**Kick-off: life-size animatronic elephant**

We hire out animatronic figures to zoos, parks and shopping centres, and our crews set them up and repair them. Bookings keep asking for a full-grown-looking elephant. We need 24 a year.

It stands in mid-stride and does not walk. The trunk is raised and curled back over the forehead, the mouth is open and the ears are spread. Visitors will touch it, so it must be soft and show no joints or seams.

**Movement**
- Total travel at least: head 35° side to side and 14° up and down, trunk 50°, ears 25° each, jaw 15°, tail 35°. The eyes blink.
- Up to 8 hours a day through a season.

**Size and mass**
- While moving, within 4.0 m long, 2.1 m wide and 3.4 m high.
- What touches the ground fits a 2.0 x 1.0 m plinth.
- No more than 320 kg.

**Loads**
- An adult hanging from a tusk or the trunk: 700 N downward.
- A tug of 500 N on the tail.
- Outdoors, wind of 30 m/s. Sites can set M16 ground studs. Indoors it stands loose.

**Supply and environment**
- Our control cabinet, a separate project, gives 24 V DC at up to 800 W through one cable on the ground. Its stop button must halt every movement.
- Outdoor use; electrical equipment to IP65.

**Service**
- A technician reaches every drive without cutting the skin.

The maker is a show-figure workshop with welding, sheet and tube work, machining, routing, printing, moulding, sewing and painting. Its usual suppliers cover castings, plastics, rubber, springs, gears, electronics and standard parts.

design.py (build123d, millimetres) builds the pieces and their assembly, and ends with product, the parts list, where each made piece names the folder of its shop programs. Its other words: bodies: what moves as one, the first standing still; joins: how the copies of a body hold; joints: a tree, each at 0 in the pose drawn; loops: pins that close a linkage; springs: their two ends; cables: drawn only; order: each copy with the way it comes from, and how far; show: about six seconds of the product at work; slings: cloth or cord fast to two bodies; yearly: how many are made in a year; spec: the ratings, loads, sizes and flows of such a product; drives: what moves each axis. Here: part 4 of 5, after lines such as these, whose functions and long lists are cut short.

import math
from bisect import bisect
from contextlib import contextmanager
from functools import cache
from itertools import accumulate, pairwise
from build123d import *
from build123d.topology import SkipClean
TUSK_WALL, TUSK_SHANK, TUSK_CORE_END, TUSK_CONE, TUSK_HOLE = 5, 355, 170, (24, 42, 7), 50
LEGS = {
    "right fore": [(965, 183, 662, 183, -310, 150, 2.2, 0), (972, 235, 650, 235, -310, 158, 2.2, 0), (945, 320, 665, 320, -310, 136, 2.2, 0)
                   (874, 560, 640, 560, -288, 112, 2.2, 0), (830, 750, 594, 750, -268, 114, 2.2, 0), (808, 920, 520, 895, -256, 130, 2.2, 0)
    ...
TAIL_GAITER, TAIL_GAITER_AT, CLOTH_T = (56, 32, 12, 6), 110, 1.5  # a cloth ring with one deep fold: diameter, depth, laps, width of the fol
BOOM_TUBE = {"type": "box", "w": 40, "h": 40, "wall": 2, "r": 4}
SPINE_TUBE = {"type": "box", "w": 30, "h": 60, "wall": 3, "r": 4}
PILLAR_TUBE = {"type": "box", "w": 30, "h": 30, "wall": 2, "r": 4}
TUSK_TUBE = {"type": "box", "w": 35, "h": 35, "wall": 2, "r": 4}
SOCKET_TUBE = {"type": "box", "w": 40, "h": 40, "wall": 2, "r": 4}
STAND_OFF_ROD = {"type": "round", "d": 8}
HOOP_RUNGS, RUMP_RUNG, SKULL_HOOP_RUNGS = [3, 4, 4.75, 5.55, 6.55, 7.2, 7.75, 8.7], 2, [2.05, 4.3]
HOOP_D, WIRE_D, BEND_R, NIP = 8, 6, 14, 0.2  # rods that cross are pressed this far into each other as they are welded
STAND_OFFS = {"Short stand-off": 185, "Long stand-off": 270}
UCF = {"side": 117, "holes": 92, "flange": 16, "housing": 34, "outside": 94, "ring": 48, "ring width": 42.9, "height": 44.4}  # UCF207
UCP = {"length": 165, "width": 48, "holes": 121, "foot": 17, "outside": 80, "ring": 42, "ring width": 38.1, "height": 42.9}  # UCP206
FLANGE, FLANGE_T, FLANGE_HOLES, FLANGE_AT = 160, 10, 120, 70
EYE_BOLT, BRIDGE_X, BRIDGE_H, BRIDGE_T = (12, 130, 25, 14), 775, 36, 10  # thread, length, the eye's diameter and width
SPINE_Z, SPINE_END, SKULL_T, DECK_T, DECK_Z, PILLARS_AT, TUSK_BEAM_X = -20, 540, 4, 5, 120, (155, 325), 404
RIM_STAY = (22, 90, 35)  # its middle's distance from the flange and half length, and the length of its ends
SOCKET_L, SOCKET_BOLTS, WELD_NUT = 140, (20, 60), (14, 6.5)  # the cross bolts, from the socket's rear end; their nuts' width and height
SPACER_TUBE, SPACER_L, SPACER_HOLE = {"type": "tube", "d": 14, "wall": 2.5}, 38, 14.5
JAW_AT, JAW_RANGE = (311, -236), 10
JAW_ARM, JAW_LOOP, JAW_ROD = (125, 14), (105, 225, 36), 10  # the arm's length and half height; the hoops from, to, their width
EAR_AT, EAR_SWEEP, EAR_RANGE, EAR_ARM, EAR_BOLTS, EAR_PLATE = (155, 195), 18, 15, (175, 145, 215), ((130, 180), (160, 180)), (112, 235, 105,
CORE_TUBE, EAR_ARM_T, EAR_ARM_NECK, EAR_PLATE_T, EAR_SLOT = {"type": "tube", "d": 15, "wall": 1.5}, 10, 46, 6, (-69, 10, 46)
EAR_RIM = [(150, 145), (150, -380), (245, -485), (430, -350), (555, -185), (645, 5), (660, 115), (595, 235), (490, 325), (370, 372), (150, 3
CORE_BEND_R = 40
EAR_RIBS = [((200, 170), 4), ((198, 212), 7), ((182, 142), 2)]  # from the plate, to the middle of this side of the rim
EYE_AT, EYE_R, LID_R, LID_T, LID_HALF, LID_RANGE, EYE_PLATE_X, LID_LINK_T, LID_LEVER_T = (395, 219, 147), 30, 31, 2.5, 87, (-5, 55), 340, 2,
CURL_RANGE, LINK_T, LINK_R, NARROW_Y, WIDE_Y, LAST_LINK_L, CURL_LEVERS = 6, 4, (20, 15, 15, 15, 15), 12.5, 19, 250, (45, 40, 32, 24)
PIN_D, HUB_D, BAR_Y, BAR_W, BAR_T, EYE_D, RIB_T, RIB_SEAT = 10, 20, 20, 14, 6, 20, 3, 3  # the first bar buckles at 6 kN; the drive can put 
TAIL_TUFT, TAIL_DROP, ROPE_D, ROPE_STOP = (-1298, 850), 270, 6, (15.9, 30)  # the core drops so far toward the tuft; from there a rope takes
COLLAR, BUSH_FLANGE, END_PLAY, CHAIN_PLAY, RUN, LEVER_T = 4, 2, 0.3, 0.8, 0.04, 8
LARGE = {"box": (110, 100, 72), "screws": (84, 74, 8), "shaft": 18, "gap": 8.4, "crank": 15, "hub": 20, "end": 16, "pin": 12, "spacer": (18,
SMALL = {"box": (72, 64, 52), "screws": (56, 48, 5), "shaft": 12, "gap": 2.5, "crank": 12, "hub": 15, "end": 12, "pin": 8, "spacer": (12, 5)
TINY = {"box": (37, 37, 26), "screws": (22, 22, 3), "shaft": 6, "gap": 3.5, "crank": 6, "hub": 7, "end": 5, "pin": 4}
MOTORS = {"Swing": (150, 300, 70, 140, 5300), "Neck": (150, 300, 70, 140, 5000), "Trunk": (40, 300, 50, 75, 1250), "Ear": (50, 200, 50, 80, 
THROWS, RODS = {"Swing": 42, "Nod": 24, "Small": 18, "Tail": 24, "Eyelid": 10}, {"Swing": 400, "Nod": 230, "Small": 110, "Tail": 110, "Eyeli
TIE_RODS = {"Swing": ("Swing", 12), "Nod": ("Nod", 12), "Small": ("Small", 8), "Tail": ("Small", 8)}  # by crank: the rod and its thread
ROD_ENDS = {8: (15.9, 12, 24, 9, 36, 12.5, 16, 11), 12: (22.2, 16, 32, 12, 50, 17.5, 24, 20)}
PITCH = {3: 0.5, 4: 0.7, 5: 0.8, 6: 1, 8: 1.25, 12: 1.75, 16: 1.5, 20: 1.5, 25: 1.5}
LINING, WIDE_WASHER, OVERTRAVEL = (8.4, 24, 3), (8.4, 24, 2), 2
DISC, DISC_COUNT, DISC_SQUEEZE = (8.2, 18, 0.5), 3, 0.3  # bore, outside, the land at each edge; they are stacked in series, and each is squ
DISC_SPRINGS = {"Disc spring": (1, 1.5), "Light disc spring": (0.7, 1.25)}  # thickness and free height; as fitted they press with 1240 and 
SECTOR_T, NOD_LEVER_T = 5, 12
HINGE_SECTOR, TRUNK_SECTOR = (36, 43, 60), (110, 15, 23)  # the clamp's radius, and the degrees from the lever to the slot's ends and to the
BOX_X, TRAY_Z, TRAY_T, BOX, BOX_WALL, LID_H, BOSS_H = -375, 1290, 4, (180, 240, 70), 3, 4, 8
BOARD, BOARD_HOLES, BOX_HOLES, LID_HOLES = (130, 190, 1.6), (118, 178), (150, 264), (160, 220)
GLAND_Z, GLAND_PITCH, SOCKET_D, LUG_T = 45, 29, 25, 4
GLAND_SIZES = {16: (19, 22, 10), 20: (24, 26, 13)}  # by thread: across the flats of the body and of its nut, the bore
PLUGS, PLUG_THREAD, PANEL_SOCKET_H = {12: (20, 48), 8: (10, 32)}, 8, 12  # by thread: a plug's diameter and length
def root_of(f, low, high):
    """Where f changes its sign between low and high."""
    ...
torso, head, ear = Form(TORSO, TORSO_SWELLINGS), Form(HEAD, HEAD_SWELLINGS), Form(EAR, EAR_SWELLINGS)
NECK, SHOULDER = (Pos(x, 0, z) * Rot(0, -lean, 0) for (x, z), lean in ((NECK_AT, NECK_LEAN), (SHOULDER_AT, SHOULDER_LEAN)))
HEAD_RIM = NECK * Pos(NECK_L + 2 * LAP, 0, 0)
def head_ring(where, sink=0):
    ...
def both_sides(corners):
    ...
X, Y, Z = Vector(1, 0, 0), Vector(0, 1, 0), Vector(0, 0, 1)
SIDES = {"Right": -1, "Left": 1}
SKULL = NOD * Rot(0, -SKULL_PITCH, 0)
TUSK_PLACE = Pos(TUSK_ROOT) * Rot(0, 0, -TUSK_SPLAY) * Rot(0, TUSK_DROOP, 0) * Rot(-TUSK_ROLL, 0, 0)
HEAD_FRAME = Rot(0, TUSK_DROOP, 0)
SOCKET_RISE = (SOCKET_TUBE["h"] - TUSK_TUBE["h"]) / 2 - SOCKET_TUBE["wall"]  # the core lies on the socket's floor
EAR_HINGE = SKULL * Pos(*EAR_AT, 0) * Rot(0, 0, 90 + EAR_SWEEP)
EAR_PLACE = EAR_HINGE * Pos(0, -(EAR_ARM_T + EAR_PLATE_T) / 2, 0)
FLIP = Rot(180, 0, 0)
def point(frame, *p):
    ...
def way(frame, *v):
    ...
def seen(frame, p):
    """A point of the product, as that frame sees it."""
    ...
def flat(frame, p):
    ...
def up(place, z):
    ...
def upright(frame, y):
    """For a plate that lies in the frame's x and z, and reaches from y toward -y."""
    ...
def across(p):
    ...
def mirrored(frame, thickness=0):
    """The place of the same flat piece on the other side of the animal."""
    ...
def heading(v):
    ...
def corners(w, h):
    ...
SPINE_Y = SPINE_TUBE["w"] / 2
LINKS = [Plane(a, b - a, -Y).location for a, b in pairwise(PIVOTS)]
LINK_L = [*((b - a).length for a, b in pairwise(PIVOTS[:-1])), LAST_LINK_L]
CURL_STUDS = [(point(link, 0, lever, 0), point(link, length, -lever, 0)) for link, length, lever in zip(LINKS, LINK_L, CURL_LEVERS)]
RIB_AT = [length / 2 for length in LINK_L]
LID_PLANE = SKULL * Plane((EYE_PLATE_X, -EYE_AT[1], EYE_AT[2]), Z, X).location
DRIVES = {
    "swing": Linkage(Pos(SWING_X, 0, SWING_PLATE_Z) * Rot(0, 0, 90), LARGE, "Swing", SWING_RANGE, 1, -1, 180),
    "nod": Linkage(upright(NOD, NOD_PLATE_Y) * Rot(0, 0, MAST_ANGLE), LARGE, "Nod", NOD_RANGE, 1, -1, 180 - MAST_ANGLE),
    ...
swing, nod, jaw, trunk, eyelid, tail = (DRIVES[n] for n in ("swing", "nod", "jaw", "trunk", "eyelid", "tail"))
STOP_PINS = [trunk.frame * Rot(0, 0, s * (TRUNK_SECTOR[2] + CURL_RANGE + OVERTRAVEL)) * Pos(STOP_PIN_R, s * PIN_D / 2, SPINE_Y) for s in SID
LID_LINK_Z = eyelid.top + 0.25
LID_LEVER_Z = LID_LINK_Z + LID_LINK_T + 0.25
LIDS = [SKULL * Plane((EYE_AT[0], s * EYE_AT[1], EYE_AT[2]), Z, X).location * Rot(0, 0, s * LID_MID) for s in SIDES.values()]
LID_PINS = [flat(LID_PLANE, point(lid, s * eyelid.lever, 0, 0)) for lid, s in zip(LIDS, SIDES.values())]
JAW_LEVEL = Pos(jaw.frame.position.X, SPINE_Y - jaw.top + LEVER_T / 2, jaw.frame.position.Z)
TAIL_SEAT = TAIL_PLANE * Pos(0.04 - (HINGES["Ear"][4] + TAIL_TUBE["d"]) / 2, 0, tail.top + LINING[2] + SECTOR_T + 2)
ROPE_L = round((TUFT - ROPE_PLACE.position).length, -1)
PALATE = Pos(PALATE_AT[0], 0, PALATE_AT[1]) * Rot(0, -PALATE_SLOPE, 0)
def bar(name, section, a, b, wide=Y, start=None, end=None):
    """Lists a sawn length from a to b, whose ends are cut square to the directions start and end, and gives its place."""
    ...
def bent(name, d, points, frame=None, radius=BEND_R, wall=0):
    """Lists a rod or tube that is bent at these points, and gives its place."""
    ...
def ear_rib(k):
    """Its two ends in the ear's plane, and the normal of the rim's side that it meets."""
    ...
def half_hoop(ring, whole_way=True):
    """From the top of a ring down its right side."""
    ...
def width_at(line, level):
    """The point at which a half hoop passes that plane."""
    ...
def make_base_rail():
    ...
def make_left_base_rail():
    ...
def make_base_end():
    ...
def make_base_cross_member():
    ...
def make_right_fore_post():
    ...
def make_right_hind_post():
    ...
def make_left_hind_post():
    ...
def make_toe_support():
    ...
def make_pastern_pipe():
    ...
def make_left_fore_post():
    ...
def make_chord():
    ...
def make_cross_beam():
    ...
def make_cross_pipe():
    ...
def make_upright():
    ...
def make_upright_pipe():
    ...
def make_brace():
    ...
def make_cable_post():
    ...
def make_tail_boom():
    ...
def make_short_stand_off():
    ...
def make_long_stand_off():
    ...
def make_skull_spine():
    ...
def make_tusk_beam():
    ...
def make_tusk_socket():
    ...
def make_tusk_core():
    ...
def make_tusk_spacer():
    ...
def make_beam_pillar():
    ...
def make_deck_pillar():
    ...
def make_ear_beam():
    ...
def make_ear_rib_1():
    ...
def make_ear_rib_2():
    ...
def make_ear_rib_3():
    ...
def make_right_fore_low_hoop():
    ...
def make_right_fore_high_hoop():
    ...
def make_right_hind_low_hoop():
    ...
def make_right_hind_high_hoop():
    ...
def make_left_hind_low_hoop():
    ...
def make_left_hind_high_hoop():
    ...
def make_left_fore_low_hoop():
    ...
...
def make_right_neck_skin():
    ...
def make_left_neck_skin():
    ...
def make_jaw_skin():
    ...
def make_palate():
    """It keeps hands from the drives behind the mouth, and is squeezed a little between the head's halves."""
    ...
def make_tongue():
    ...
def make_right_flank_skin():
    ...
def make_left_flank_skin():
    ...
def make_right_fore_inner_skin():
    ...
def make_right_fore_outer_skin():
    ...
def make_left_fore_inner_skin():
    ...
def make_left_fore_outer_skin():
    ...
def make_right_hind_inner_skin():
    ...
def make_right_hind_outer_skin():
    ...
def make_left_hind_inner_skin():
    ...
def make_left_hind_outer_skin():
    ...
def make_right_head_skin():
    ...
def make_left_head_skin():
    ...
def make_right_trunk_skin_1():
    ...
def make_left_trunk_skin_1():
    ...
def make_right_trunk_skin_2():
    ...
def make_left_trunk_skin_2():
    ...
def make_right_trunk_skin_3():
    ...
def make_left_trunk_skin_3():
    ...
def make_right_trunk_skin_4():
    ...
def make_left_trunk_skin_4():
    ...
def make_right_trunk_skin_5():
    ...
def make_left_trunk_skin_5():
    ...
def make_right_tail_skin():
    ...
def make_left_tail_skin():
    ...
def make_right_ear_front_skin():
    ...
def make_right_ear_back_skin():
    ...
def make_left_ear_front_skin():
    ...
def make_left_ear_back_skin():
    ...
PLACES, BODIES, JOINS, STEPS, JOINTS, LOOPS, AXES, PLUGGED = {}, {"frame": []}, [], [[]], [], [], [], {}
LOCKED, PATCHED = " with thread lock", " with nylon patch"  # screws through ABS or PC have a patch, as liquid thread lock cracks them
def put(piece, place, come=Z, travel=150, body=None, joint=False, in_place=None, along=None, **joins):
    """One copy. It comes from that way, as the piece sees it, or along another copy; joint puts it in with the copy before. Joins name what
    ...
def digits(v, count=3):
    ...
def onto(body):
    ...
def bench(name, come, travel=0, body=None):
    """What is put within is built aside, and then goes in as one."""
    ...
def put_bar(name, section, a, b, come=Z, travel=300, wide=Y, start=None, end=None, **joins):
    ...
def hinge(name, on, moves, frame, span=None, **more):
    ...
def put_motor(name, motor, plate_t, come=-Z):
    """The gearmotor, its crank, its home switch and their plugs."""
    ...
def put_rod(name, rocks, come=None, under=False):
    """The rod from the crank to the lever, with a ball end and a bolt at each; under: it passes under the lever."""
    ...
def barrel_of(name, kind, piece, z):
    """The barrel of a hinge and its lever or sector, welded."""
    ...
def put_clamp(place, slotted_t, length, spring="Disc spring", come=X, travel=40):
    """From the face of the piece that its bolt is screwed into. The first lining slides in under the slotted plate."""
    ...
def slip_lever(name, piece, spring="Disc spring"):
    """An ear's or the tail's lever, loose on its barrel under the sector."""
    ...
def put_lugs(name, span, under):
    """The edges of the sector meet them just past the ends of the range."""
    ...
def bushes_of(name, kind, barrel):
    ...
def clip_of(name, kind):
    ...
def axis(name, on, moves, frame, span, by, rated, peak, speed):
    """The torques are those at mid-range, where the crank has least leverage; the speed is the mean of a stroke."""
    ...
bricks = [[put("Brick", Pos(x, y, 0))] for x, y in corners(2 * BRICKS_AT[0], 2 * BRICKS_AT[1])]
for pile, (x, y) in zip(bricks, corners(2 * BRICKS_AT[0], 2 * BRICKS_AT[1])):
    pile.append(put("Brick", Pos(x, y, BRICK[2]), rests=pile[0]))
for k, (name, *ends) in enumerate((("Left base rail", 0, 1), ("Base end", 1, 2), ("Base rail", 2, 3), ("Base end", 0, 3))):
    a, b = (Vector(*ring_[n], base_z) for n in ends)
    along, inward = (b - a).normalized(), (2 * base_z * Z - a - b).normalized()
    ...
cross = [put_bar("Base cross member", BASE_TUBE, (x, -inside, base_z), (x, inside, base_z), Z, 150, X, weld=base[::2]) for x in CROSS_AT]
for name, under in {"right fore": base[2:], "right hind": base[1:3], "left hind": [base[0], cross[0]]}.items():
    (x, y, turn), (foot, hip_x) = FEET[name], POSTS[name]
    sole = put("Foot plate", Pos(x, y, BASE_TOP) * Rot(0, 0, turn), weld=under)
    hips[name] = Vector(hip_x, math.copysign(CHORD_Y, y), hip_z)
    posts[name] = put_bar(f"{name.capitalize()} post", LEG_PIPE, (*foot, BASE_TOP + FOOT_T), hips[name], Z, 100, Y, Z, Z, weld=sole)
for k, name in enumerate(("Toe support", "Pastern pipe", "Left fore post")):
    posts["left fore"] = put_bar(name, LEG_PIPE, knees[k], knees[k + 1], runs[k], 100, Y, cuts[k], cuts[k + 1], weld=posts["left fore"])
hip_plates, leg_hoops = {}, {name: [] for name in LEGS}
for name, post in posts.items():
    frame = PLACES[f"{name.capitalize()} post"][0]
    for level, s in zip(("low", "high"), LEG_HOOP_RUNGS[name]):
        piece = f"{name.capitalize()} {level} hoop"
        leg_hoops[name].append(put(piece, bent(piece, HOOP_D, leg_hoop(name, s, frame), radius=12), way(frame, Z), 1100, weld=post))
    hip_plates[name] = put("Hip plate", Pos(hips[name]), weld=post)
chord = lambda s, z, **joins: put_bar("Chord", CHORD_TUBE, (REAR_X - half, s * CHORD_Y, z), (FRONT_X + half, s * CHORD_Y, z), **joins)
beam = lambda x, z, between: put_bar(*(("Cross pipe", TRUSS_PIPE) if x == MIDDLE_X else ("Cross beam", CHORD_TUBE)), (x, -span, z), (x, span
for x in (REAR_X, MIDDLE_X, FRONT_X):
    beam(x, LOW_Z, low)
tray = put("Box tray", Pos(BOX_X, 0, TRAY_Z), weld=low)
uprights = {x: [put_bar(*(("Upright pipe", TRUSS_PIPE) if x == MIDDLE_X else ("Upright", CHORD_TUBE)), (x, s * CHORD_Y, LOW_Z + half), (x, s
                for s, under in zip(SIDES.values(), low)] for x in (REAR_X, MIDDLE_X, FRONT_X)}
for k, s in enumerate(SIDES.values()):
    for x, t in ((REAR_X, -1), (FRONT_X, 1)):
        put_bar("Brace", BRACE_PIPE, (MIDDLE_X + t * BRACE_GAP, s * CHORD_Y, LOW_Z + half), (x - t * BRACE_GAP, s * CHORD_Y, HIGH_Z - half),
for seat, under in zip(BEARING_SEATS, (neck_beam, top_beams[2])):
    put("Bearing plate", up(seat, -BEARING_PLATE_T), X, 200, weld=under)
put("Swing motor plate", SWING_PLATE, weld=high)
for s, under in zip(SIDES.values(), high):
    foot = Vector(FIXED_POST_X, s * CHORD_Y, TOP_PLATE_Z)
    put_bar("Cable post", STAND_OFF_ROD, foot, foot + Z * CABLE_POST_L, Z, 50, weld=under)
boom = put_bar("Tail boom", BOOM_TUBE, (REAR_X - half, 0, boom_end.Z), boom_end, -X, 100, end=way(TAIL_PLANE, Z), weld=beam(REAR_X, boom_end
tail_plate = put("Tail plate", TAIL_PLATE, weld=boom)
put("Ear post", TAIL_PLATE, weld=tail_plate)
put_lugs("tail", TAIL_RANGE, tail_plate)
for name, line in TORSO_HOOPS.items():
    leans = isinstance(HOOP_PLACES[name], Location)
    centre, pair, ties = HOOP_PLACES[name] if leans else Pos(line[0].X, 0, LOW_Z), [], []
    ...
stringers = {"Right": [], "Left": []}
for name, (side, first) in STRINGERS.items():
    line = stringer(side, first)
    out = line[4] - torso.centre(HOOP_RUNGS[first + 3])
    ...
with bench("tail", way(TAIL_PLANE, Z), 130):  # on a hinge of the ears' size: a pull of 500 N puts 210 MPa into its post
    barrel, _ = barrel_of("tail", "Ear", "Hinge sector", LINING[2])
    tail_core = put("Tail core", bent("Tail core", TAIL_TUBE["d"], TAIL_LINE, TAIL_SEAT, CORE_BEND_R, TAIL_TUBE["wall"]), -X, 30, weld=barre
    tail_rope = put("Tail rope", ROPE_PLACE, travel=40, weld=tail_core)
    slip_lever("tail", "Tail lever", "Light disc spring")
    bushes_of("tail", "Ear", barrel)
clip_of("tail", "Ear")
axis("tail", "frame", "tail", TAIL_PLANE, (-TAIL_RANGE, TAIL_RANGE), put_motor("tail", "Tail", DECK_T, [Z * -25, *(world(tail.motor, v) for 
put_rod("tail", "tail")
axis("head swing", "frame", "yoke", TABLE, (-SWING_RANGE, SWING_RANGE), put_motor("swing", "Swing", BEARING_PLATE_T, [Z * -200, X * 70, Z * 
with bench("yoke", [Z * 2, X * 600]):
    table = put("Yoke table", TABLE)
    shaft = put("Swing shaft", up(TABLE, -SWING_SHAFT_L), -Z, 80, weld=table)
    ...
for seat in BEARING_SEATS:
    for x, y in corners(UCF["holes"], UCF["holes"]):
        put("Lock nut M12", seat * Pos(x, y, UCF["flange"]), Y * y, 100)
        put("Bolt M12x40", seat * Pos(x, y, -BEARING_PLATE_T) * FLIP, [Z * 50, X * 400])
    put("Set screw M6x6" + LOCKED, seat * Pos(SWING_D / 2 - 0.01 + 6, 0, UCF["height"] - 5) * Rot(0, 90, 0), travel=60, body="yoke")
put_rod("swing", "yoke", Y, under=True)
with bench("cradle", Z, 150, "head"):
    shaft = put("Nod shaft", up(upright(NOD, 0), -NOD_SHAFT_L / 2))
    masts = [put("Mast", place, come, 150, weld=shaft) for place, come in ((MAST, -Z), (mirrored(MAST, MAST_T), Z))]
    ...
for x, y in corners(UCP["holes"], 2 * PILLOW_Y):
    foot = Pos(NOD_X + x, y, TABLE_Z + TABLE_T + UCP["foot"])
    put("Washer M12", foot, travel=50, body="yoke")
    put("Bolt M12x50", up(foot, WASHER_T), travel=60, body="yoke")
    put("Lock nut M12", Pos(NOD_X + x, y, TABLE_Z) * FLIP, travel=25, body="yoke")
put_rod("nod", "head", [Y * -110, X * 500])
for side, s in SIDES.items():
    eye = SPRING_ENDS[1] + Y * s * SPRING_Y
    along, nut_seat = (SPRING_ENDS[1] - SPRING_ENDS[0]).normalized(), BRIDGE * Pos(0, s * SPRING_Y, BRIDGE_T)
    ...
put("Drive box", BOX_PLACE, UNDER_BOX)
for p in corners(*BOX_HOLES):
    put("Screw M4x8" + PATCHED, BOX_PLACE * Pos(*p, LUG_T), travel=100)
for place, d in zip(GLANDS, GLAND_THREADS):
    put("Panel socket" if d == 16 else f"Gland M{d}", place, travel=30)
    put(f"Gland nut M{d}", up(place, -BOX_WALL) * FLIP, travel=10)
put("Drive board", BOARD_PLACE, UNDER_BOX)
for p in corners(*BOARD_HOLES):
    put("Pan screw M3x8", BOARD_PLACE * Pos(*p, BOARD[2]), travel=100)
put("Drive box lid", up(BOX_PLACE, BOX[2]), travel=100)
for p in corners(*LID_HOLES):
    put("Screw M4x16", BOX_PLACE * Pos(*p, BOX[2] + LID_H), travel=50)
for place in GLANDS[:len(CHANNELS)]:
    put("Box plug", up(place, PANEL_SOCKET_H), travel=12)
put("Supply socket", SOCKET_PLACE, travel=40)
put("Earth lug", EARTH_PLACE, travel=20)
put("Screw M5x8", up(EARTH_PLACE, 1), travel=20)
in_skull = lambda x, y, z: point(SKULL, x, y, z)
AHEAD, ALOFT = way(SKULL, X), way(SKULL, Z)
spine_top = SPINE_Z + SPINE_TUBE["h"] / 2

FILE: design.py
with bench("skull", AHEAD, 150, "head"):
    flange = put("Head flange", up(FLANGE_PLACE, FLANGE_T))
    spine = put_bar("Skull spine", SPINE_TUBE, in_skull(FLANGE_AT + 2 * FLANGE_T, 0, SPINE_Z), in_skull(SPINE_END, 0, SPINE_Z), AHEAD, 50, weld=flange)
    put("Small post", up(jaw.frame, -SKULL_T), weld=put("Jaw plate", LEFT_CHEEK, -Z, 50, weld=spine))
    put("Left nose plate", LEFT_CHEEK, -Z, 50, weld=spine)
    put("Short stud", upright(Pos(CURL_STUDS[0][0]), -SPINE_Y), travel=30, weld=put("Right nose plate", RIGHT_CHEEK, Z, 50, weld=spine))
    side_of_socket = TUSK_PLACE * Pos(0, SOCKET_TUBE["w"] / 2, 0)
    under_spine = in_skull(TUSK_BEAM_X, 0, spine_top - SPINE_TUBE["h"] - BOOM_TUBE["h"] / 2)
    beam_end = under_spine + Y * root_of(lambda y: seen(side_of_socket, under_spine + Y * y).Y, -200, 0)
    tusk_beam = put_bar("Tusk beam", BOOM_TUBE, beam_end, across(beam_end), -ALOFT, 100, AHEAD, way(TUSK_PLACE, Y), -across(way(TUSK_PLACE, Y)), weld=spine)
    for side_of_spine, come in ((LEFT_CHEEK, -Z), (RIGHT_CHEEK, Z)):
        put("Tusk gusset", side_of_spine, come, 50, weld=[spine, tusk_beam])
    tusk_places = [TUSK_PLACE, Plane(across(TUSK_PLACE.position), across(way(TUSK_PLACE, X)), across(way(TUSK_PLACE, Z))).location]
    tusk_sockets = [put_bar("Tusk socket", SOCKET_TUBE, *(point(t, x - TUSK_SHANK, 0, SOCKET_RISE) for x in (0, SOCKET_L)), Y * s, 50, way(t, Y), weld=tusk_beam) for t, s in zip(tusk_places, SIDES.values())]
    for place, socket in zip(tusk_places, tusk_sockets):
        for x in SOCKET_BOLTS:
            put("Weld nut M8", place * Pos(x - TUSK_SHANK, 0, SOCKET_RISE - SOCKET_TUBE["h"] / 2) * FLIP, travel=20, weld=socket)
    under_deck, side = DECK_Z - DECK_T, PILLAR_TUBE["h"]
    pillars = [put_bar(piece, PILLAR_TUBE, in_skull(x, 0, spine_top), in_skull(x, 0, top), ALOFT, 50, weld=spine)
               for piece, x, top in zip(("Beam pillar", "Deck pillar"), PILLARS_AT, (under_deck - side, under_deck))]
    ear_beam = put_bar("Ear beam", PILLAR_TUBE, *(in_skull(EAR_AT[0], s * (EAR_AT[1] + 10), under_deck - side / 2) for s in SIDES.values()), ALOFT, 50, AHEAD, weld=pillars[0])
    deck = put("Ear deck", DECK, travel=50, weld=[ear_beam, pillars[1]])
    eye_plate = put("Eye plate", EYE_PLATE, Y, 50, weld=deck)
    for name in SIDES:
        put("Ear post", up(DRIVES[f"{name.lower()} ear"].frame, -DECK_T), travel=30, weld=deck)
        put_lugs(f"{name.lower()} ear", EAR_RANGE, deck)
    dowels = [put("Eye dowel", up(lid, EYE_PLATE_X - SKULL_T - EYE_AT[0]), travel=20, weld=eye_plate) for lid in LIDS]
    skull_hoops, level = {side: [] for side in SIDES}, up(SKULL, spine_top + HOOP_D / 2)
    for k, where in enumerate((HEAD_RIM, *SKULL_HOOP_RUNGS), 1):
        ring_ = head_ring(where, WIRE_D / 2 - 0.5)
        line = half_hoop(ring_ if k < 3 else [*ring_[:5], ring_[4] + (ring_[5] - ring_[4]) * 0.7], k < 3)
        plane = (Plane(line[0], Y, -way(HEAD_RIM, X)) if k == 1 else Plane(head.centre(where), Y, (line[0] - head.centre(where)).cross(Y))).location
        bent(f"Skull hoop {k}", WIRE_D, line, plane)
        beside_hoop, pair = lambda t: width_at(line, level) - Y * 2 + AHEAD * t * ((HOOP_D + WIRE_D) / 2 - NIP) / abs(way(plane, Z).dot(AHEAD)), []
        if k == 1:  # the hoop at the neck lies behind the flange, so its stay is bent
            end, knee = beside_hoop(1), point(level, FLANGE_AT + 2 * FLANGE_T + RIM_STAY[0], -RIM_STAY[1], 0)
            stay = [end, end + Y * RIM_STAY[2], knee]
            tie = put("Rim stay", bent("Rim stay", HOOP_D, both_sides(stay)), ALOFT, 15, weld=spine)
        for side, t in SIDES.items():
            if k > 1:
                end = beside_hoop(t) if t < 0 else across(beside_hoop(t))
                piece = "Long stand-off" if abs(end.Y) > STAND_OFFS["Short stand-off"] else "Short stand-off"
                tie = put_bar(piece, STAND_OFF_ROD, end, end - Y * t * STAND_OFFS[piece], Y * t, 300, X, weld=spine)
            pair.append(put(f"Skull hoop {k}", mirrored(plane) if t > 0 else plane, -X, 300, weld=[tie, *pair]))
            skull_hoops[side].append(pair[-1])

    with bench("jaw", -Y, 100):
        barrel, jaw_lever = barrel_of("jaw", "Small", "Jaw lever", -LEVER_T)
        first, last, wide = JAW_LOOP
        bent("Jaw hoop", JAW_ROD, [Vector(first, LEVER_T / 2), Vector(first, wide), Vector(last, 0.6 * wide), Vector(last, 0)], Location(), 12)
        put("Jaw hoop", JAW_LEVEL * FLIP, Y, 50, weld=[jaw_lever, put("Jaw hoop", JAW_LEVEL, Y, 50, weld=jaw_lever)])
        bushes_of("jaw", "Small", barrel)
    clip_of("jaw", "Small")
    axis("jaw", "head", "jaw", jaw.frame, (-JAW_RANGE, JAW_RANGE), put_motor("jaw", "Jaw", SKULL_T), 12, 30, 20)
    put_rod("jaw", "jaw")

    for side, s in SIDES.items():
        name, on_side = f"{side.lower()} ear", (lambda place, t: mirrored(place, t) if s < 0 else place)
        with bench(name, ALOFT, 150):
            barrel, _ = barrel_of(name, "Ear", "Hinge sector", LINING[2])
            put("Ear arm", on_side(upright(EAR_HINGE, EAR_ARM_T / 2), EAR_ARM_T), X, 30, weld=barrel)
            slip_lever(name, "Ear lever")
            bushes_of(name, "Ear", barrel)
        clip_of(name, "Ear")
        axis(name, "head", name, DRIVES[name].frame, (-EAR_RANGE, EAR_RANGE), put_motor(name, "Ear", DECK_T, [Z * -25, Y * -5 * s, X * -300]), 25, 40, 15)
        put_rod(name, name)

    lid_motor = put_motor("eyelid", "Eyelid", SKULL_T)
    lid_names = [f"{side.lower()} eyelid" for side in SIDES]
    links = {"eyelid rod": up(eyelid.rod, LID_LINK_Z),
             "lid link": LID_PLANE * Pos(*LID_PINS[0], LID_LINK_Z) * Rot(0, 0, heading(Vector(LID_PINS[1]) - Vector(LID_PINS[0])))}
    with bench("eyes", AHEAD, 80, "head"):
        lids = [put("Eyelid", lid, body=name) for name, lid in zip(lid_names, LIDS)]
        for lid, dowel in zip(LIDS, dowels):
            put("Eyeball", lid, -X, 70, glue=dowel)
        put("Lid drive link", links["eyelid rod"], -Z, 20, "eyelid rod")
        put("Lid cross link", links["lid link"], -Z, 20, "lid link")
        for p, k in ((flat(LID_PLANE, eyelid.pin), 0), (LID_PINS[0], 0), (LID_PINS[1], 1)):
            put("Lid pin", LID_PLANE * Pos(*p, LID_LINK_Z - 1.75), -Z, 20, lid_names[k], glue=lids[k])
    put("Lid pin", up(eyelid.rod, LID_LEVER_Z + 1.5) * FLIP, -Z, 20, "eyelid crank", glue="Eyelid crank-1")
    axis("eyelids", "head", lid_names[0], LIDS[0], LID_RANGE, lid_motor, 0.5, 1, 120)
    hinge("left eyelid", "head", lid_names[1], LIDS[1])
    hinge("eyelid rod", "eyelid crank", "eyelid rod", links["eyelid rod"])
    hinge("lid link", lid_names[0], "lid link", links["lid link"])
    for between, p in ((["eyelid rod", lid_names[0]], flat(LID_PLANE, eyelid.pin)), (["lid link", lid_names[1]], LID_PINS[1])):
        LOOPS.append({"between": between, "at": digits(point(LID_PLANE, *p, LID_LINK_Z)), "axis": digits(AHEAD, 6)})

    # The trunk: narrow and wide links in turn, as in a roller chain. Crossed bars hand each pivot's turn on to the next.
    trunk_motor, chain, ribs = put_motor("trunk", "Trunk", SKULL_T), ["head", *(f"trunk {k}" for k in range(1, 6))], []
    for k, link in enumerate(LINKS):
        outer, right = WIDE_Y if k % 2 else NARROW_Y, 1 if k % 2 == 0 else -1
        with bench(chain[k + 1], way(link, X), 300 if k == 0 else 60):
            sides = [put(f"Trunk plate {k + 1}", up(link, outer - LINK_T if right < 0 else -outer))]
            for _, stud in link_studs(k):
                place = up(link * Pos(stud) * Rot(90 + 90 * right, 0, 0), outer - LINK_T)
                put("Short stud" if k % 2 else "Long stud", place, travel=30, weld=sides[0])
            hubs = [] if k % 2 else [put("Trunk hub", link * Pos(x, 0, -outer), travel=40, weld=sides[0]) for x in (0, LINK_L[k])[:1 + (k < 4)]]
            sector = [put("Trunk sector", up(trunk.frame, trunk.top + LINING[2]), travel=40, weld=hubs[0])] if k == 0 else []
            other = up(link, outer - LINK_T if right > 0 else -outer)
            middle = link * Pos(RIB_AT[k] - RIB_T / 2 * -right, rib_centre(k)[1], 0) * Rot(0, -90 * right, 0)
            if hubs:
                sides.append(put(f"Trunk plate {k + 1}", other, Z * right, 40, weld=hubs + sector))
            ribs.append(put(f"Trunk rib {k + 1}", middle, -X, 150, weld=sides))
            if not hubs:
                put(f"Trunk plate {k + 1}", other, Z * right, 150, weld=ribs[-1])
            for hub, x in zip(hubs, (0, LINK_L[k])):
                for turn in (0, 180):
                    put("Bush 10", link * Pos(x, 0, 0) * Rot(turn, 0, 0) * Pos(0, 0, -outer), -Z, 20, press=hub)
        wide_one = chain[k + k % 2]
        put("Trunk pin", up(link, -WIDE_Y - 2.5), -Z, 60, wide_one)
        put("Clip 8", up(link, WIDE_Y + CHAIN_PLAY + 0.025), -X, 30, wide_one)
        if k == 0:
            axis("trunk curl", "head", chain[1], link, (-CURL_RANGE, CURL_RANGE), trunk_motor, 40, 120, 4)
            with onto(chain[1]):
                put("Trunk lever", up(trunk.frame, trunk.top - LEVER_T), [X * 26, Y * 150])
                put_clamp(trunk.frame * Pos(TRUNK_SECTOR[0], 0, trunk.top), SECTOR_T, 25, come=Y, travel=150)
            for place in STOP_PINS:
                put("Trunk pin", up(place, -WIDE_Y - 2.5), -Z, 60)
                put("Clip 8", up(place, WIDE_Y + CHAIN_PLAY + 0.025), -X, 30)
            put_rod("trunk", chain[1])
        else:
            hinge(f"trunk pivot {k + 1}", chain[k], chain[k + 1], link)
    for k, (a, b) in enumerate(CURL_STUDS):
        name, place = f"coupling bar {k + 1}", up(Plane(a, b - a, Y if k % 2 else -Y).location, BAR_Y + CHAIN_PLAY / 2)
        eyes = place, place * Pos((b - a).length, 0, 0) * Rot(0, 0, 180)
        with bench(name, way(place, Z), 120):
            coupling = put(name.capitalize(), place)
            for eye in eyes:
                put("Eye bush", eye, travel=20, press=coupling)
        for eye, body in zip(eyes, (chain[k], chain[k + 2])):
            put("Clip 8", up(eye, BAR_T + CHAIN_PLAY / 2 + 0.025), -X, 25, body)
        hinge(name, chain[k], name, eyes[0])
        LOOPS.append({"between": [name, chain[k + 2]], "at": digits(eyes[1].position), "axis": [0, 1, 0]})
for p in corners(FLANGE_HOLES, FLANGE_HOLES):
    put("Bolt M12x40", FLANGE_PLACE * Pos(*p, 2 * FLANGE_T), travel=45, body="head")
    put("Lock nut M12", FLANGE_PLACE * Pos(*p, 0) * FLIP, [Z * 21, X * 2 * p[0]], body="head")

# The skin
ORIGIN = Location()
strips = [put(f"{end} belly skin", ORIGIN, -Z, 300) for end in ("Rear", "Front")]
flanks = []
for side, s in SIDES.items():
    flanks.append(put(f"{side} flank skin", ORIGIN, Y * s, 600, glue=[*strips, *flanks, *stringers[side]]))
for name in LEGS:
    frame, k = leg_frame(name), "left" in name
    frame = Plane(across(frame.position), across(way(frame, X)), across(way(frame, Z))).location if k else frame
    inner = put(f"{name.capitalize()} inner skin", frame, Y * (1 - 2 * k), 200, glue=[flanks[k], *leg_hoops[name]])
    put(f"{name.capitalize()} outer skin", frame, Y * (2 * k - 1), 250, glue=[inner, flanks[k], *leg_hoops[name]])
palate, cheeks = put("Palate", PALATE, X, 500, "head"), []
for side, s in SIDES.items():
    cheeks.append(put(f"{side} head skin", HEAD_FRAME, Y * s, 400, "head", glue=[*cheeks, palate, *skull_hoops[side][:2]]))
# Zips open the skin for service. The belly's: drive box and swing motor. The neck's: nod drive, springs, head flange, jaw and ear motors
# The crown's: ear cranks, eyelids, trunk drive and the tusks' bolts. The rump's: tail drive
put("Crown zip", ORIGIN, Z, 60, "head", glue=cheeks)
put("Rump zip", ORIGIN, Vector(-1, 0, -0.4), 40, glue=flanks)
SLINGS, necks = [], []
for (side, s), flank, cheek in zip(SIDES.items(), flanks, cheeks):
    neck_zip = put(f"{side} neck zip", NECK, Y * s, 400, "head", glue=cheek)
    necks.append(put(f"{side} neck skin", NECK, Y * s, 400, "head", glue=[flank, neck_zip, *necks]))
    SLINGS.append([necks[-1], "frame", "head"])
for side, place, cheek in zip(SIDES, tusk_places, cheeks):
    with bench(f"{side.lower()} tusk", way(place, X), 390, "head"):
        tusk = put("Tusk", place, glue=cheek)
        core = put_bar("Tusk core", TUSK_TUBE, point(place, -TUSK_SHANK, 0, 0), point(place, TUSK_CORE_END, 0, 0), -way(place, X), 220, way(place, Y))
        put("Tusk filling", place, glue=[tusk, core], in_place="poured")
    for x in SOCKET_BOLTS:
        seat = place * Pos(x - TUSK_SHANK, 0, TUSK_TUBE["wall"] - TUSK_TUBE["h"] / 2)
        put_bar("Tusk spacer", SPACER_TUBE, seat.position, point(seat, 0, 0, SPACER_L), way(seat, Z), SPACER_L + 5, body="head")
        put("Bolt M8x50" + LOCKED, up(seat, SPACER_L), travel=55, body="head")
put("Tongue", ORIGIN, [Z * 5, X * 250], body="jaw", glue=put("Jaw skin", ORIGIN, X, 300, "jaw", glue=jaw_lever))

for k, rib in enumerate(ribs, 1):
    put(f"Left trunk skin {k}", ORIGIN, Y, 200, chain[k], glue=[rib, put(f"Right trunk skin {k}", ORIGIN, -Y, 200, chain[k], glue=rib)])
SLINGS.append([put("Tail gaiter", up(TAIL_SEAT, TAIL_GAITER_AT), glue=[*flanks, tail_core], along=tail_core), "frame", "tail"])
put("Left tail skin", ORIGIN, Y, 200, "tail", glue=[tail_core, tail_rope, put("Right tail skin", ORIGIN, -Y, 200, "tail", glue=[tail_core, tail_rope])])
put("Belly hatch skin", ORIGIN, -Z, 300, glue=put("Belly zip", ORIGIN, -Z, 300, glue=[*strips, *flanks]))

# The ears' frames
EAR_FRAME = upright(EAR_PLACE, 0)
bent("Ear rim", CORE_TUBE["d"], [Vector(p) for p in EAR_RIM], Location(), CORE_BEND_R, CORE_TUBE["wall"])
ear_plates = {}
for side, s in SIDES.items():
    name, on_side = f"{side.lower()} ear", (lambda place, t=0: mirrored(place, t) if s < 0 else place)
    with bench(f"{name} frame", way(on_side(EAR_FRAME), X), 200, name):
        ear_plates[side] = put("Ear plate", on_side(up(EAR_FRAME, -EAR_PLATE_T / 2), EAR_PLATE_T))
        hoop = put("Ear rim", on_side(EAR_FRAME), travel=30, weld=ear_plates[side])
        for k in range(len(EAR_RIBS)):
            start, end, square = ear_rib(k)
            put(f"Ear rib {k + 1}", on_side(EAR_FRAME) * bar(f"Ear rib {k + 1}", CORE_TUBE, start, end, Z, end=square), X, 30, weld=[ear_plates[side], hoop])
    for p in EAR_BOLTS:
        put("Bolt M8x16" + LOCKED, on_side(EAR_FRAME) * Pos(*p, s * EAR_PLATE_T / 2) * Rot(90 - 90 * s, 0, 0), travel=30, body=name)
    place = EAR_PLACE if s > 0 else Plane(across(EAR_PLACE.position), across(way(EAR_PLACE, X)), across(way(EAR_PLACE, Z))).location
    front = put(f"{side} ear front skin", place, Y * -s, 80, name, glue=ear_plates[side])
    put(f"{side} ear back skin", place, [Y * s * 9, Y * s * 40 + X * 60], body=name, glue=[front, ear_plates[side]])


def copies(name, piece):
    return [place * piece for place in PLACES[name]]


if __name__ == "__main__":
    assembly = Compound(children=[
        *copies("Brick", make_brick()),  # Brick
        *copies("Left base rail", make_left_base_rail()),  # Left base rail
        *copies("Base end", make_base_end()),  # Base end
        *copies("Anchor sleeve", make_anchor_sleeve()),  # Anchor sleeve
        *copies("Base rail", make_base_rail()),  # Base rail
        *copies("Base cross member", make_base_cross_member()),  # Base cross member
        *copies("Foot plate", make_foot_plate()),  # Foot plate
        *copies("Right fore post", make_right_fore_post()),  # Right fore post
        *copies("Right hind post", make_right_hind_post()),  # Right hind post
        *copies("Left hind post", make_left_hind_post()),  # Left hind post
        *copies("Toe support", make_toe_support()),  # Toe support
        *copies("Pastern pipe", make_pastern_pipe()),  # Pastern pipe
        *copies("Left fore post", make_left_fore_post()),  # Left fore post
        *copies("Right fore low hoop", make_right_fore_low_hoop()),  # Right fore low hoop
        *copies("Right fore high hoop", make_right_fore_high_hoop()),  # Right fore high hoop
        *copies("Hip plate", make_hip_plate()),  # Hip plate
        *copies("Right hind low hoop", make_right_hind_low_hoop()),  # Right hind low hoop
        *copies("Right hind high hoop", make_right_hind_high_hoop()),  # Right hind high hoop
        *copies("Left hind low hoop", make_left_hind_low_hoop()),  # Left hind low hoop
        *copies("Left hind high hoop", make_left_hind_high_hoop()),  # Left hind high hoop
        *copies("Left fore low hoop", make_left_fore_low_hoop()),  # Left fore low hoop
        *copies("Left fore high hoop", make_left_fore_high_hoop()),  # Left fore high hoop
        *copies("Chord", make_chord()),  # Chord
        *copies("Cross beam", make_cross_beam()),  # Cross beam
        *copies("Cross pipe", make_cross_pipe()),  # Cross pipe
        *copies("Box tray", make_box_tray()),  # Box tray
        *copies("Upright", make_upright()),  # Upright
        *copies("Upright pipe", make_upright_pipe()),  # Upright pipe
        *copies("Brace", make_brace()),  # Brace
        *copies("Bearing plate", make_bearing_plate()),  # Bearing plate
        *copies("Swing motor plate", make_swing_motor_plate()),  # Swing motor plate
        *copies("Cable post", make_cable_post()),  # Cable post
        *copies("Tail boom", make_tail_boom()),  # Tail boom
        *copies("Tail plate", make_tail_plate()),  # Tail plate
        *copies("Ear post", make_ear_post()),  # Ear post
        *copies("Stop lug", make_stop_lug()),  # Stop lug
        *copies("Rump hoop", make_rump_hoop()),  # Rump hoop
        *copies("Short stand-off", make_short_stand_off()),  # Short stand-off
        *copies("Torso hoop 1", make_torso_hoop_1()),  # Torso hoop 1
        *copies("Long stand-off", make_long_stand_off()),  # Long stand-off
        *copies("Torso hoop 2", make_torso_hoop_2()),  # Torso hoop 2
        *copies("Torso hoop 3", make_torso_hoop_3()),  # Torso hoop 3
        *copies("Torso hoop 4", make_torso_hoop_4()),  # Torso hoop 4
        *copies("Torso hoop 5", make_torso_hoop_5()),  # Torso hoop 5
        *copies("Torso hoop 6", make_torso_hoop_6()),  # Torso hoop 6
        *copies("Torso hoop 7", make_torso_hoop_7()),  # Torso hoop 7
        *copies("Torso hoop 8", make_torso_hoop_8()),  # Torso hoop 8
        *copies("Shoulder hoop", make_shoulder_hoop()),  # Shoulder hoop
        *copies("Neck hoop", make_neck_hoop()),  # Neck hoop
        *copies("Right spine stringer", make_right_spine_stringer()),  # Right spine stringer
        *copies("Left spine stringer", make_left_spine_stringer()),  # Left spine stringer
        *copies("Right back stringer", make_right_back_stringer()),  # Right back stringer
        *copies("Left back stringer", make_left_back_stringer()),  # Left back stringer
        *copies("Right flank stringer", make_right_flank_stringer()),  # Right flank stringer
        *copies("Left flank stringer", make_left_flank_stringer()),  # Left flank stringer
        *copies("Right rib stringer", make_right_rib_stringer()),  # Right rib stringer
        *copies("Left rib stringer", make_left_rib_stringer()),  # Left rib stringer
        *copies("Right belly stringer", make_right_belly_stringer()),  # Right belly stringer
        *copies("Left belly stringer", make_left_belly_stringer()),  # Left belly stringer
        *copies("Ear barrel", make_ear_barrel()),  # Ear barrel
        *copies("Hinge sector", make_hinge_sector()),  # Hinge sector
        *copies("Tail core", make_tail_core()),  # Tail core
        *copies("Tail rope", make_tail_rope()),  # Tail rope
        *copies("Tail lever", make_tail_lever()),  # Tail lever
        *copies("Friction lining", make_friction_lining()),  # Friction lining
        *copies("Wide washer M8", make_wide_washer_m8()),  # Wide washer M8
        *copies("Light disc spring", make_light_disc_spring()),  # Light disc spring
        *copies("Bolt M8x25 with thread lock", make_bolt_m8x25_with_thread_lock()),  # Bolt M8x25 with thread lock
        *copies("Bush 18", make_bush_18()),  # Bush 18
        *copies("Clip 12", make_clip_12()),  # Clip 12
        *copies("Tail gearmotor", make_tail_gearmotor()),  # Tail gearmotor
        *copies("Tail motor shaft", make_tail_motor_shaft()),  # Tail motor shaft
        *copies("Screw M5x12 with thread lock", make_screw_m5x12_with_thread_lock()),  # Screw M5x12 with thread lock
        *copies("Tail crank", make_tail_crank()),  # Tail crank
        *copies("Set screw M6x10 with thread lock", make_set_screw_m6x10_with_thread_lock()),  # Set screw M6x10 with thread lock
        *copies("Home switch", make_home_switch()),  # Home switch
        *copies("Screw M3x22 with nylon patch", make_screw_m3x22_with_nylon_patch()),  # Screw M3x22 with nylon patch
        *copies("Motor plug", make_motor_plug()),  # Motor plug
        *copies("Switch plug", make_switch_plug()),  # Switch plug
        *copies("Small tie rod", make_small_tie_rod()),  # Small tie rod
        *copies("Thin nut M8", make_thin_nut_m8()),  # Thin nut M8
        *copies("Rod end M8", make_rod_end_m8()),  # Rod end M8
        *copies("Rod end ball M8", make_rod_end_ball_m8()),  # Rod end ball M8
        *copies("Spacer 8", make_spacer_8()),  # Spacer 8
        *copies("Swing gearmotor", make_swing_gearmotor()),  # Swing gearmotor
        *copies("Swing motor shaft", make_swing_motor_shaft()),  # Swing motor shaft
        *copies("Bolt M8x20 with thread lock", make_bolt_m8x20_with_thread_lock()),  # Bolt M8x20 with thread lock
        *copies("Swing crank", make_swing_crank()),  # Swing crank
        *copies("Yoke table", make_yoke_table()),  # Yoke table
        *copies("Swing shaft", make_swing_shaft()),  # Swing shaft
        *copies("Yoke gusset", make_yoke_gusset()),  # Yoke gusset
        *copies("Nod motor plate", make_nod_motor_plate()),  # Nod motor plate
        *copies("Spring bar", make_spring_bar()),  # Spring bar
        *copies("Neck gearmotor", make_neck_gearmotor()),  # Neck gearmotor
        *copies("Nod motor shaft", make_nod_motor_shaft()),  # Nod motor shaft
        *copies("Nod crank", make_nod_crank()),  # Nod crank
        *copies("Flange bearing", make_flange_bearing()),  # Flange bearing
        *copies("Flange bearing ring", make_flange_bearing_ring()),  # Flange bearing ring
        *copies("Lock nut M12", make_lock_nut_m12()),  # Lock nut M12
        *copies("Bolt M12x40", make_bolt_m12x40()),  # Bolt M12x40
        *copies("Set screw M6x6 with thread lock", make_set_screw_m6x6_with_thread_lock()),  # Set screw M6x6 with thread lock
        *copies("Swing tie rod", make_swing_tie_rod()),  # Swing tie rod
        *copies("Thin nut M12", make_thin_nut_m12()),  # Thin nut M12
        *copies("Rod end M12", make_rod_end_m12()),  # Rod end M12
        *copies("Rod end ball M12", make_rod_end_ball_m12()),  # Rod end ball M12
        *copies("Spacer 12", make_spacer_12()),  # Spacer 12
        *copies("Bolt M12x35 with thread lock", make_bolt_m12x35_with_thread_lock()),  # Bolt M12x35 with thread lock
        *copies("Nod shaft", make_nod_shaft()),  # Nod shaft
        *copies("Mast", make_mast()),  # Mast
        *copies("Spring bridge", make_spring_bridge()),  # Spring bridge
        *copies("Head flange", make_head_flange()),  # Head flange
        *copies("Nod lever", make_nod_lever()),  # Nod lever
        *copies("Disc spring", make_disc_spring()),  # Disc spring
        *copies("Bolt M8x35 with thread lock", make_bolt_m8x35_with_thread_lock()),  # Bolt M8x35 with thread lock
        *copies("Pillow block", make_pillow_block()),  # Pillow block
        *copies("Pillow block ring", make_pillow_block_ring()),  # Pillow block ring
        *copies("Washer M12", make_washer_m12()),  # Washer M12
        *copies("Bolt M12x50", make_bolt_m12x50()),  # Bolt M12x50
        *copies("Nod tie rod", make_nod_tie_rod()),  # Nod tie rod
        *copies("Eye bolt", make_eye_bolt()),  # Eye bolt
        *copies("Balance spring", make_balance_spring()),  # Balance spring
        *copies("Drive box", make_drive_box()),  # Drive box
        *copies("Screw M4x8 with nylon patch", make_screw_m4x8_with_nylon_patch()),  # Screw M4x8 with nylon patch
        *copies("Panel socket", make_panel_socket()),  # Panel socket
        *copies("Gland nut M16", make_gland_nut_m16()),  # Gland nut M16
        *copies("Gland M20", make_gland_m20()),  # Gland M20
        *copies("Gland nut M20", make_gland_nut_m20()),  # Gland nut M20
        *copies("Drive board", make_drive_board()),  # Drive board
        *copies("Pan screw M3x8", make_pan_screw_m3x8()),  # Pan screw M3x8
        *copies("Drive box lid", make_drive_box_lid()),  # Drive box lid
        *copies("Screw M4x16", make_screw_m4x16()),  # Screw M4x16
        *copies("Box plug", make_box_plug()),  # Box plug
        *copies("Supply socket", make_supply_socket()),  # Supply socket
        *copies("Earth lug", make_earth_lug()),  # Earth lug
        *copies("Screw M5x8", make_screw_m5x8()),  # Screw M5x8
        *copies("Skull spine", make_skull_spine()),  # Skull spine
        *copies("Jaw plate", make_jaw_plate()),  # Jaw plate
        *copies("Small post", make_small_post()),  # Small post
        *copies("Left nose plate", make_left_nose_plate()),  # Left nose plate
        *copies("Right nose plate", make_right_nose_plate()),  # Right nose plate
        *copies("Short stud", make_short_stud()),  # Short stud
        *copies("Tusk beam", make_tusk_beam()),  # Tusk beam
        *copies("Tusk gusset", make_tusk_gusset()),  # Tusk gusset
        *copies("Tusk socket", make_tusk_socket()),  # Tusk socket
        *copies("Weld nut M8", make_weld_nut_m8()),  # Weld nut M8
        *copies("Beam pillar", make_beam_pillar()),  # Beam pillar
        *copies("Deck pillar", make_deck_pillar()),  # Deck pillar
        *copies("Ear beam", make_ear_beam()),  # Ear beam
        *copies("Ear deck", make_ear_deck()),  # Ear deck
        *copies("Eye plate", make_eye_plate()),  # Eye plate
        *copies("Eye dowel", make_eye_dowel()),  # Eye dowel
        *copies("Rim stay", make_rim_stay()),  # Rim stay
        *copies("Skull hoop 1", make_skull_hoop_1()),  # Skull hoop 1
        *copies("Skull hoop 2", make_skull_hoop_2()),  # Skull hoop 2
        *copies("Skull hoop 3", make_skull_hoop_3()),  # Skull hoop 3
        *copies("Small barrel", make_small_barrel()),  # Small barrel
        *copies("Jaw lever", make_jaw_lever()),  # Jaw lever
        *copies("Jaw hoop", make_jaw_hoop()),  # Jaw hoop
        *copies("Bush 12", make_bush_12()),  # Bush 12
        *copies("Clip 9", make_clip_9()),  # Clip 9
        *copies("Jaw gearmotor", make_jaw_gearmotor()),  # Jaw gearmotor
        *copies("Jaw motor shaft", make_jaw_motor_shaft()),  # Jaw motor shaft
        *copies("Small crank", make_small_crank()),  # Small crank
        *copies("Ear arm", make_ear_arm()),  # Ear arm
        *copies("Ear lever", make_ear_lever()),  # Ear lever
        *copies("Ear gearmotor", make_ear_gearmotor()),  # Ear gearmotor
        *copies("Ear motor shaft", make_ear_motor_shaft()),  # Ear motor shaft
        *copies("Eyelid gearmotor", make_eyelid_gearmotor()),  # Eyelid gearmotor
        *copies("Eyelid motor shaft", make_eyelid_motor_shaft()),  # Eyelid motor shaft
        *copies("Screw M3x8 with thread lock", make_screw_m3x8_with_thread_lock()),  # Screw M3x8 with thread lock
        *copies("Eyelid crank", make_eyelid_crank()),  # Eyelid crank
        *copies("Set screw M3x4 with thread lock", make_set_screw_m3x4_with_thread_lock()),  # Set screw M3x4 with thread lock
        *copies("Eyelid", make_eyelid()),  # Eyelid
        *copies("Eyeball", make_eyeball()),  # Eyeball
        *copies("Lid drive link", make_lid_drive_link()),  # Lid drive link
        *copies("Lid cross link", make_lid_cross_link()),  # Lid cross link
        *copies("Lid pin", make_lid_pin()),  # Lid pin
        *copies("Trunk gearmotor", make_trunk_gearmotor()),  # Trunk gearmotor
        *copies("Trunk motor shaft", make_trunk_motor_shaft()),  # Trunk motor shaft
        *copies("Trunk plate 1", make_trunk_plate_1()),  # Trunk plate 1
        *copies("Long stud", make_long_stud()),  # Long stud
        *copies("Trunk hub", make_trunk_hub()),  # Trunk hub
        *copies("Trunk sector", make_trunk_sector()),  # Trunk sector
        *copies("Trunk rib 1", make_trunk_rib_1()),  # Trunk rib 1
        *copies("Bush 10", make_bush_10()),  # Bush 10
        *copies("Trunk pin", make_trunk_pin()),  # Trunk pin
        *copies("Clip 8", make_clip_8()),  # Clip 8
        *copies("Trunk lever", make_trunk_lever()),  # Trunk lever
        *copies("Trunk plate 2", make_trunk_plate_2()),  # Trunk plate 2
        *copies("Trunk rib 2", make_trunk_rib_2()),  # Trunk rib 2
        *copies("Trunk plate 3", make_trunk_plate_3()),  # Trunk plate 3
        *copies("Trunk rib 3", make_trunk_rib_3()),  # Trunk rib 3
        *copies("Trunk plate 4", make_trunk_plate_4()),  # Trunk plate 4
        *copies("Trunk rib 4", make_trunk_rib_4()),  # Trunk rib 4
        *copies("Trunk plate 5", make_trunk_plate_5()),  # Trunk plate 5
        *copies("Trunk rib 5", make_trunk_rib_5()),  # Trunk rib 5
        *copies("Coupling bar 1", make_coupling_bar_1()),  # Coupling bar 1
        *copies("Eye bush", make_eye_bush()),  # Eye bush
        *copies("Coupling bar 2", make_coupling_bar_2()),  # Coupling bar 2
        *copies("Coupling bar 3", make_coupling_bar_3()),  # Coupling bar 3
        *copies("Coupling bar 4", make_coupling_bar_4()),  # Coupling bar 4
        *copies("Rear belly skin", make_rear_belly_skin()),  # Rear belly skin
        *copies("Front belly skin", make_front_belly_skin()),  # Front belly skin
        *copies("Right flank skin", make_right_flank_skin()),  # Right flank skin
        *copies("Left flank skin", make_left_flank_skin()),  # Left flank skin
        *copies("Right fore inner skin", make_right_fore_inner_skin()),  # Right fore inner skin
        *copies("Right fore outer skin", make_right_fore_outer_skin()),  # Right fore outer skin
        *copies("Left fore inner skin", make_left_fore_inner_skin()),  # Left fore inner skin
        *copies("Left fore outer skin", make_left_fore_outer_skin()),  # Left fore outer skin
        *copies("Right hind inner skin", make_right_hind_inner_skin()),  # Right hind inner skin
        *copies("Right hind outer skin", make_right_hind_outer_skin()),  # Right hind outer skin
        *copies("Left hind inner skin", make_left_hind_inner_skin()),  # Left hind inner skin
        *copies("Left hind outer skin", make_left_hind_outer_skin()),  # Left hind outer skin
        *copies("Palate", make_palate()),  # Palate
        *copies("Right head skin", make_right_head_skin()),  # Right head skin
        *copies("Left head skin", make_left_head_skin()),  # Left head skin
        *copies("Crown zip", make_crown_zip()),  # Crown zip
        *copies("Rump zip", make_rump_zip()),  # Rump zip
        *copies("Right neck zip", make_right_neck_zip()),  # Right neck zip
        *copies("Right neck skin", make_right_neck_skin()),  # Right neck skin
        *copies("Left neck zip", make_left_neck_zip()),  # Left neck zip
        *copies("Left neck skin", make_left_neck_skin()),  # Left neck skin
        *copies("Tusk", make_tusk()),  # Tusk
        *copies("Tusk core", make_tusk_core()),  # Tusk core
        *copies("Tusk filling", make_tusk_filling()),  # Tusk filling
        *copies("Tusk spacer", make_tusk_spacer()),  # Tusk spacer
        *copies("Bolt M8x50 with thread lock", make_bolt_m8x50_with_thread_lock()),  # Bolt M8x50 with thread lock
        *copies("Jaw skin", make_jaw_skin()),  # Jaw skin
        *copies("Tongue", make_tongue()),  # Tongue
        *copies("Right trunk skin 1", make_right_trunk_skin_1()),  # Right trunk skin 1
        *copies("Left trunk skin 1", make_left_trunk_skin_1()),  # Left trunk skin 1
        *copies("Right trunk skin 2", make_right_trunk_skin_2()),  # Right trunk skin 2
        *copies("Left trunk skin 2", make_left_trunk_skin_2()),  # Left trunk skin 2
        *copies("Right trunk skin 3", make_right_trunk_skin_3()),  # Right trunk skin 3
        *copies("Left trunk skin 3", make_left_trunk_skin_3()),  # Left trunk skin 3
        *copies("Right trunk skin 4", make_right_trunk_skin_4()),  # Right trunk skin 4
        *copies("Left trunk skin 4", make_left_trunk_skin_4()),  # Left trunk skin 4
        *copies("Right trunk skin 5", make_right_trunk_skin_5()),  # Right trunk skin 5
        *copies("Left trunk skin 5", make_left_trunk_skin_5()),  # Left trunk skin 5
        *copies("Tail gaiter", make_tail_gaiter()),  # Tail gaiter
        *copies("Right tail skin", make_right_tail_skin()),  # Right tail skin
        *copies("Left tail skin", make_left_tail_skin()),  # Left tail skin
        *copies("Belly zip", make_belly_zip()),  # Belly zip
        *copies("Belly hatch skin", make_belly_hatch_skin()),  # Belly hatch skin
        *copies("Ear plate", make_ear_plate()),  # Ear plate
        *copies("Ear rim", make_ear_rim()),  # Ear rim
        *copies("Ear rib 1", make_ear_rib_1()),  # Ear rib 1
        *copies("Ear rib 2", make_ear_rib_2()),  # Ear rib 2
        *copies("Ear rib 3", make_ear_rib_3()),  # Ear rib 3
        *copies("Bolt M8x16 with thread lock", make_bolt_m8x16_with_thread_lock()),  # Bolt M8x16 with thread lock
        *copies("Right ear front skin", make_right_ear_front_skin()),  # Right ear front skin
        *copies("Right ear back skin", make_right_ear_back_skin()),  # Right ear back skin
        *copies("Left ear front skin", make_left_ear_front_skin()),  # Left ear front skin
        *copies("Left ear back skin", make_left_ear_back_skin()),  # Left ear back skin
    ])


# ---------------------------------------------------------------- the product
def thread(d, start, end, male=False, pitch=None):
    return {"male": male, "d": d, "pitch": pitch or PITCH[d], "from": digits(start), "to": digits(end)}

def gearmotor(motor):
    (watts, ratio, _, _, grams), size = MOTORS[motor], size_of(motor)
    d, name = size["screws"][2], f"{'spur' if size is TINY else 'worm'} gear motor 24 V DC {watts} W 3000 rpm {ratio}:1 IP65, with suppression, terminal box and sockets"
    name += ", and a friction torque limiter in its worm wheel" * (motor == "Swing")
    threads = [thread(d, (x, y, 0), (x, y, -2.4 * d)) for x, y in corners(*size["screws"][:2])]
    threads += [thread(m, socket.position, point(socket, 0, 0, PLUG_THREAD + 3), True, 1) for m, socket in motor_sockets(motor).items()]
    return {f"{motor} gearmotor": {"bought": name, "finish": "silver grey paint", "grams": grams, "threads": threads},
            f"{'Nod' if motor == 'Neck' else motor} motor shaft": {"bought": name, "finish": "steel"}}


def bearing(piece, name, grams, outside, width):
    return {piece: {"bought": name, "material": "cast iron", "finish": "dark blue paint", "grams": grams[0]},
            f"{piece} ring": {"bought": name, "finish": "steel", "grams": grams[1], "threads": [thread(6, (outside / 2, 0, width - 5), (outside / 2 - 6, 0, width - 5))]}}


def ball_end(d, grams):
    name, (length, _, depth) = f"rod end SI{d} with PTFE liner, M{d} female", ROD_ENDS[d][4:7]
    return {f"Rod end M{d}": {"bought": name, "finish": "zinc steel", "grams": grams[0], "threads": [thread(d, (length, 0, 0), (length - depth, 0, 0))]},
            f"Rod end ball M{d}": {"bought": name, "finish": "chrome", "grams": grams[1]}}


SKIN_COLOUR = "#b5a394 paint"
STANDARDS = {"Bolt": "ISO4017", "Screw": "ISO4762", "Pan screw": "ISO7045", "Set screw": "ISO4026", "Thin nut": "ISO4035", "Lock nut": "ISO7040", "Washer": "ISO7089", "Clip": "DIN6799"}
BOUGHT = {
    **{name: {"bought": f"{STANDARDS[kind]} {size}"} for name in PLACES for kind, _, size in [name.partition(" with ")[0].rpartition(" ")] if kind in STANDARDS},
    **{f"{kind} tie rod": {"bought": f"ROD M{d}x{tie_rod_length(kind)}"} for kind, d in TIE_RODS.values()},
    **{name: piece for motor in MOTORS for name, piece in gearmotor(motor).items()},
    **bearing("Flange bearing", "sealed flange ball bearing unit UCF207", (1100, 300), UCF["ring"], UCF["ring width"]),
    **bearing("Pillow block", "sealed pillow block ball bearing unit UCP206", (1050, 200), UCP["ring"], UCP["ring width"]),
    **ball_end(8, (34, 10)), **ball_end(12, (90, 25)),
    **{name: {"bought": f"sintered bronze {kind}", "material": "sintered bronze", "finish": "bronze"} for name, kind in
       {"Bush 10": "flanged bush 10 x 14 x 10", "Bush 12": "flanged bush 12 x 16 x 14", "Bush 18": "flanged bush 18 x 22 x 20", "Eye bush": "plain bush 10 x 12 x 6"}.items()},
    "Friction lining": {"bought": "friction washer {} x {} x {}, moulded brake lining".format(*LINING), "material": "bakelite", "finish": "#5a4a3a plastic"},
    "Wide washer M8": {"bought": "large washer ISO 7093 M8", "material": "steel C45", "finish": "zinc steel"},
    **{name: {"bought": f"disc spring EN 16983 {DISC[1]} x {DISC[0]} x {t}, {free} high, zinc flake", "material": "spring steel", "finish": "zinc steel"} for name, (t, free) in DISC_SPRINGS.items()},
    "Eye dowel": {"bought": "ISO2338 4x60"},
    **{f"Spacer {size['pin']}": {"bought": "rod end spacer {} x {} x {}".format(size["pin"], *size["spacer"]), "material": "steel C45", "finish": "zinc steel"} for size in (SMALL, LARGE)},
    "Eye bolt": {"bought": "eye bolt DIN 444 B M12 x 130, full thread, 8.8", "material": "steel C45", "finish": "zinc steel", "threads": [thread(12, (0, 0, 14), (0, 0, EYE_BOLT[1]), True)]},
    "Tail rope": {"bought": f"galvanised wire rope {ROPE_D} x {ROPE_L:.0f}, with a swaged steel stop at each end", "material": "mild steel S235", "finish": "zinc steel", "grams": 150},
    "Tusk filling": {"bought": "two-part polyurethane pouring resin, rigid foam, 200 g a litre", "material": "resin", "finish": "#e0cf9a plastic", "grams": 620},  # for 3 litres
    "Weld nut M8": {"bought": "hexagon weld nut DIN 929 M8", "material": "mild steel S235", "finish": "black paint", "threads": [thread(8, (0, 0, 0), (0, 0, WELD_NUT[1]))]},
    **{f"{name} zip": {"bought": f"concealed water-repellent coil zip no. 10, {length} long", "material": "fabric", "finish": SKIN_COLOUR, "grams": round(0.035 * length)}
       for name, length in {"Belly": 2500, "Crown": 660, "Rump": 300, "Right neck": 1180, "Left neck": 1180}.items()},
    "Panel socket": {"bought": "panel socket M12 L-coded, 5 poles, 16 A, IP67, with leads", "material": "PA6", "finish": "black plastic", "grams": 25,
                     "threads": [thread(16, (0, 0, 0), (0, 0, -8), True), thread(12, (0, 0, PANEL_SOCKET_H), (0, 0, PANEL_SOCKET_H - PLUG_THREAD - 1), pitch=1)]},
    **{f"{name} plug": {"bought": f"{'male' if end < 0 else 'female'} cable plug M{d} {kind}, IP67", "material": "PA6", "finish": "black plastic", "grams": grams,
                        "threads": [thread(d, (0, 0, 0), (0, 0, end * PLUG_THREAD), end < 0, 1)]}
       for name, d, end, kind, grams in (("Box", 12, -1, "L-coded, 5 poles, 16 A", 35), ("Motor", 12, 1, "L-coded, 5 poles, 16 A", 35), ("Switch", 8, 1, "A-coded, 3 poles", 8))},
    "Gland M20": {"bought": "cable gland M20 x 1.5 for 7 to 13 mm, IP68", "material": "PA6", "finish": "black plastic", "threads": [thread(20, (0, 0, 0), (0, 0, -8), True)]},
    **{f"Gland nut M{d}": {"bought": f"gland lock nut M{d} x 1.5", "material": "PA6", "finish": "black plastic", "threads": [thread(d, (0, 0, 0), (0, 0, 5))]} for d in GLAND_SIZES},
    "Earth lug": {"bought": "ring terminal M5 for 4 mm2", "material": "copper", "finish": "zinc steel"},
    "Home switch": {"bought": "inductive home switch SN04-N, 24 V NPN, IP67", "material": "ABS", "finish": "yellow plastic", "grams": 25},
    "Supply socket": {"bought": "keyed panel socket, 7 poles, 40 A, IP67", "material": "PA6", "finish": "black plastic", "grams": 45, "threads": [thread(SOCKET_D, (0, 0, 0), (0, 0, -18), True)]},
    "Drive box": {"bought": "junction box 240 x 180 x 74, IP65, with vent and fixing lugs", "material": "PC", "finish": "light grey plastic", "grams": 480,
                  "threads": [*(thread(4, (x, y, BOX[2]), (x, y, BOX[2] - 14)) for x, y in corners(*LID_HOLES)),
                              *(thread(3, (x, y, BOX_WALL + BOSS_H), (x, y, BOX_WALL)) for x, y in corners(*BOARD_HOLES))]},
    "Drive box lid": {"bought": "lid with gasket for junction box 240 x 180, IP65", "material": "PC", "finish": "light grey plastic", "grams": 200},
    "Brick": {"bought": "half clay brick 115 x 115 x 53", "material": "brick", "finish": "#8a7a68 paint", "grams": 1250}}

BRIGHT = [*(f"{kind} crank" for kind in THROWS), *(f"Coupling bar {k}" for k in range(1, 5)), "Lid drive link", "Lid cross link", "Trunk pin", "Lid pin", "Tusk spacer", "Ear lever", "Tail lever"]
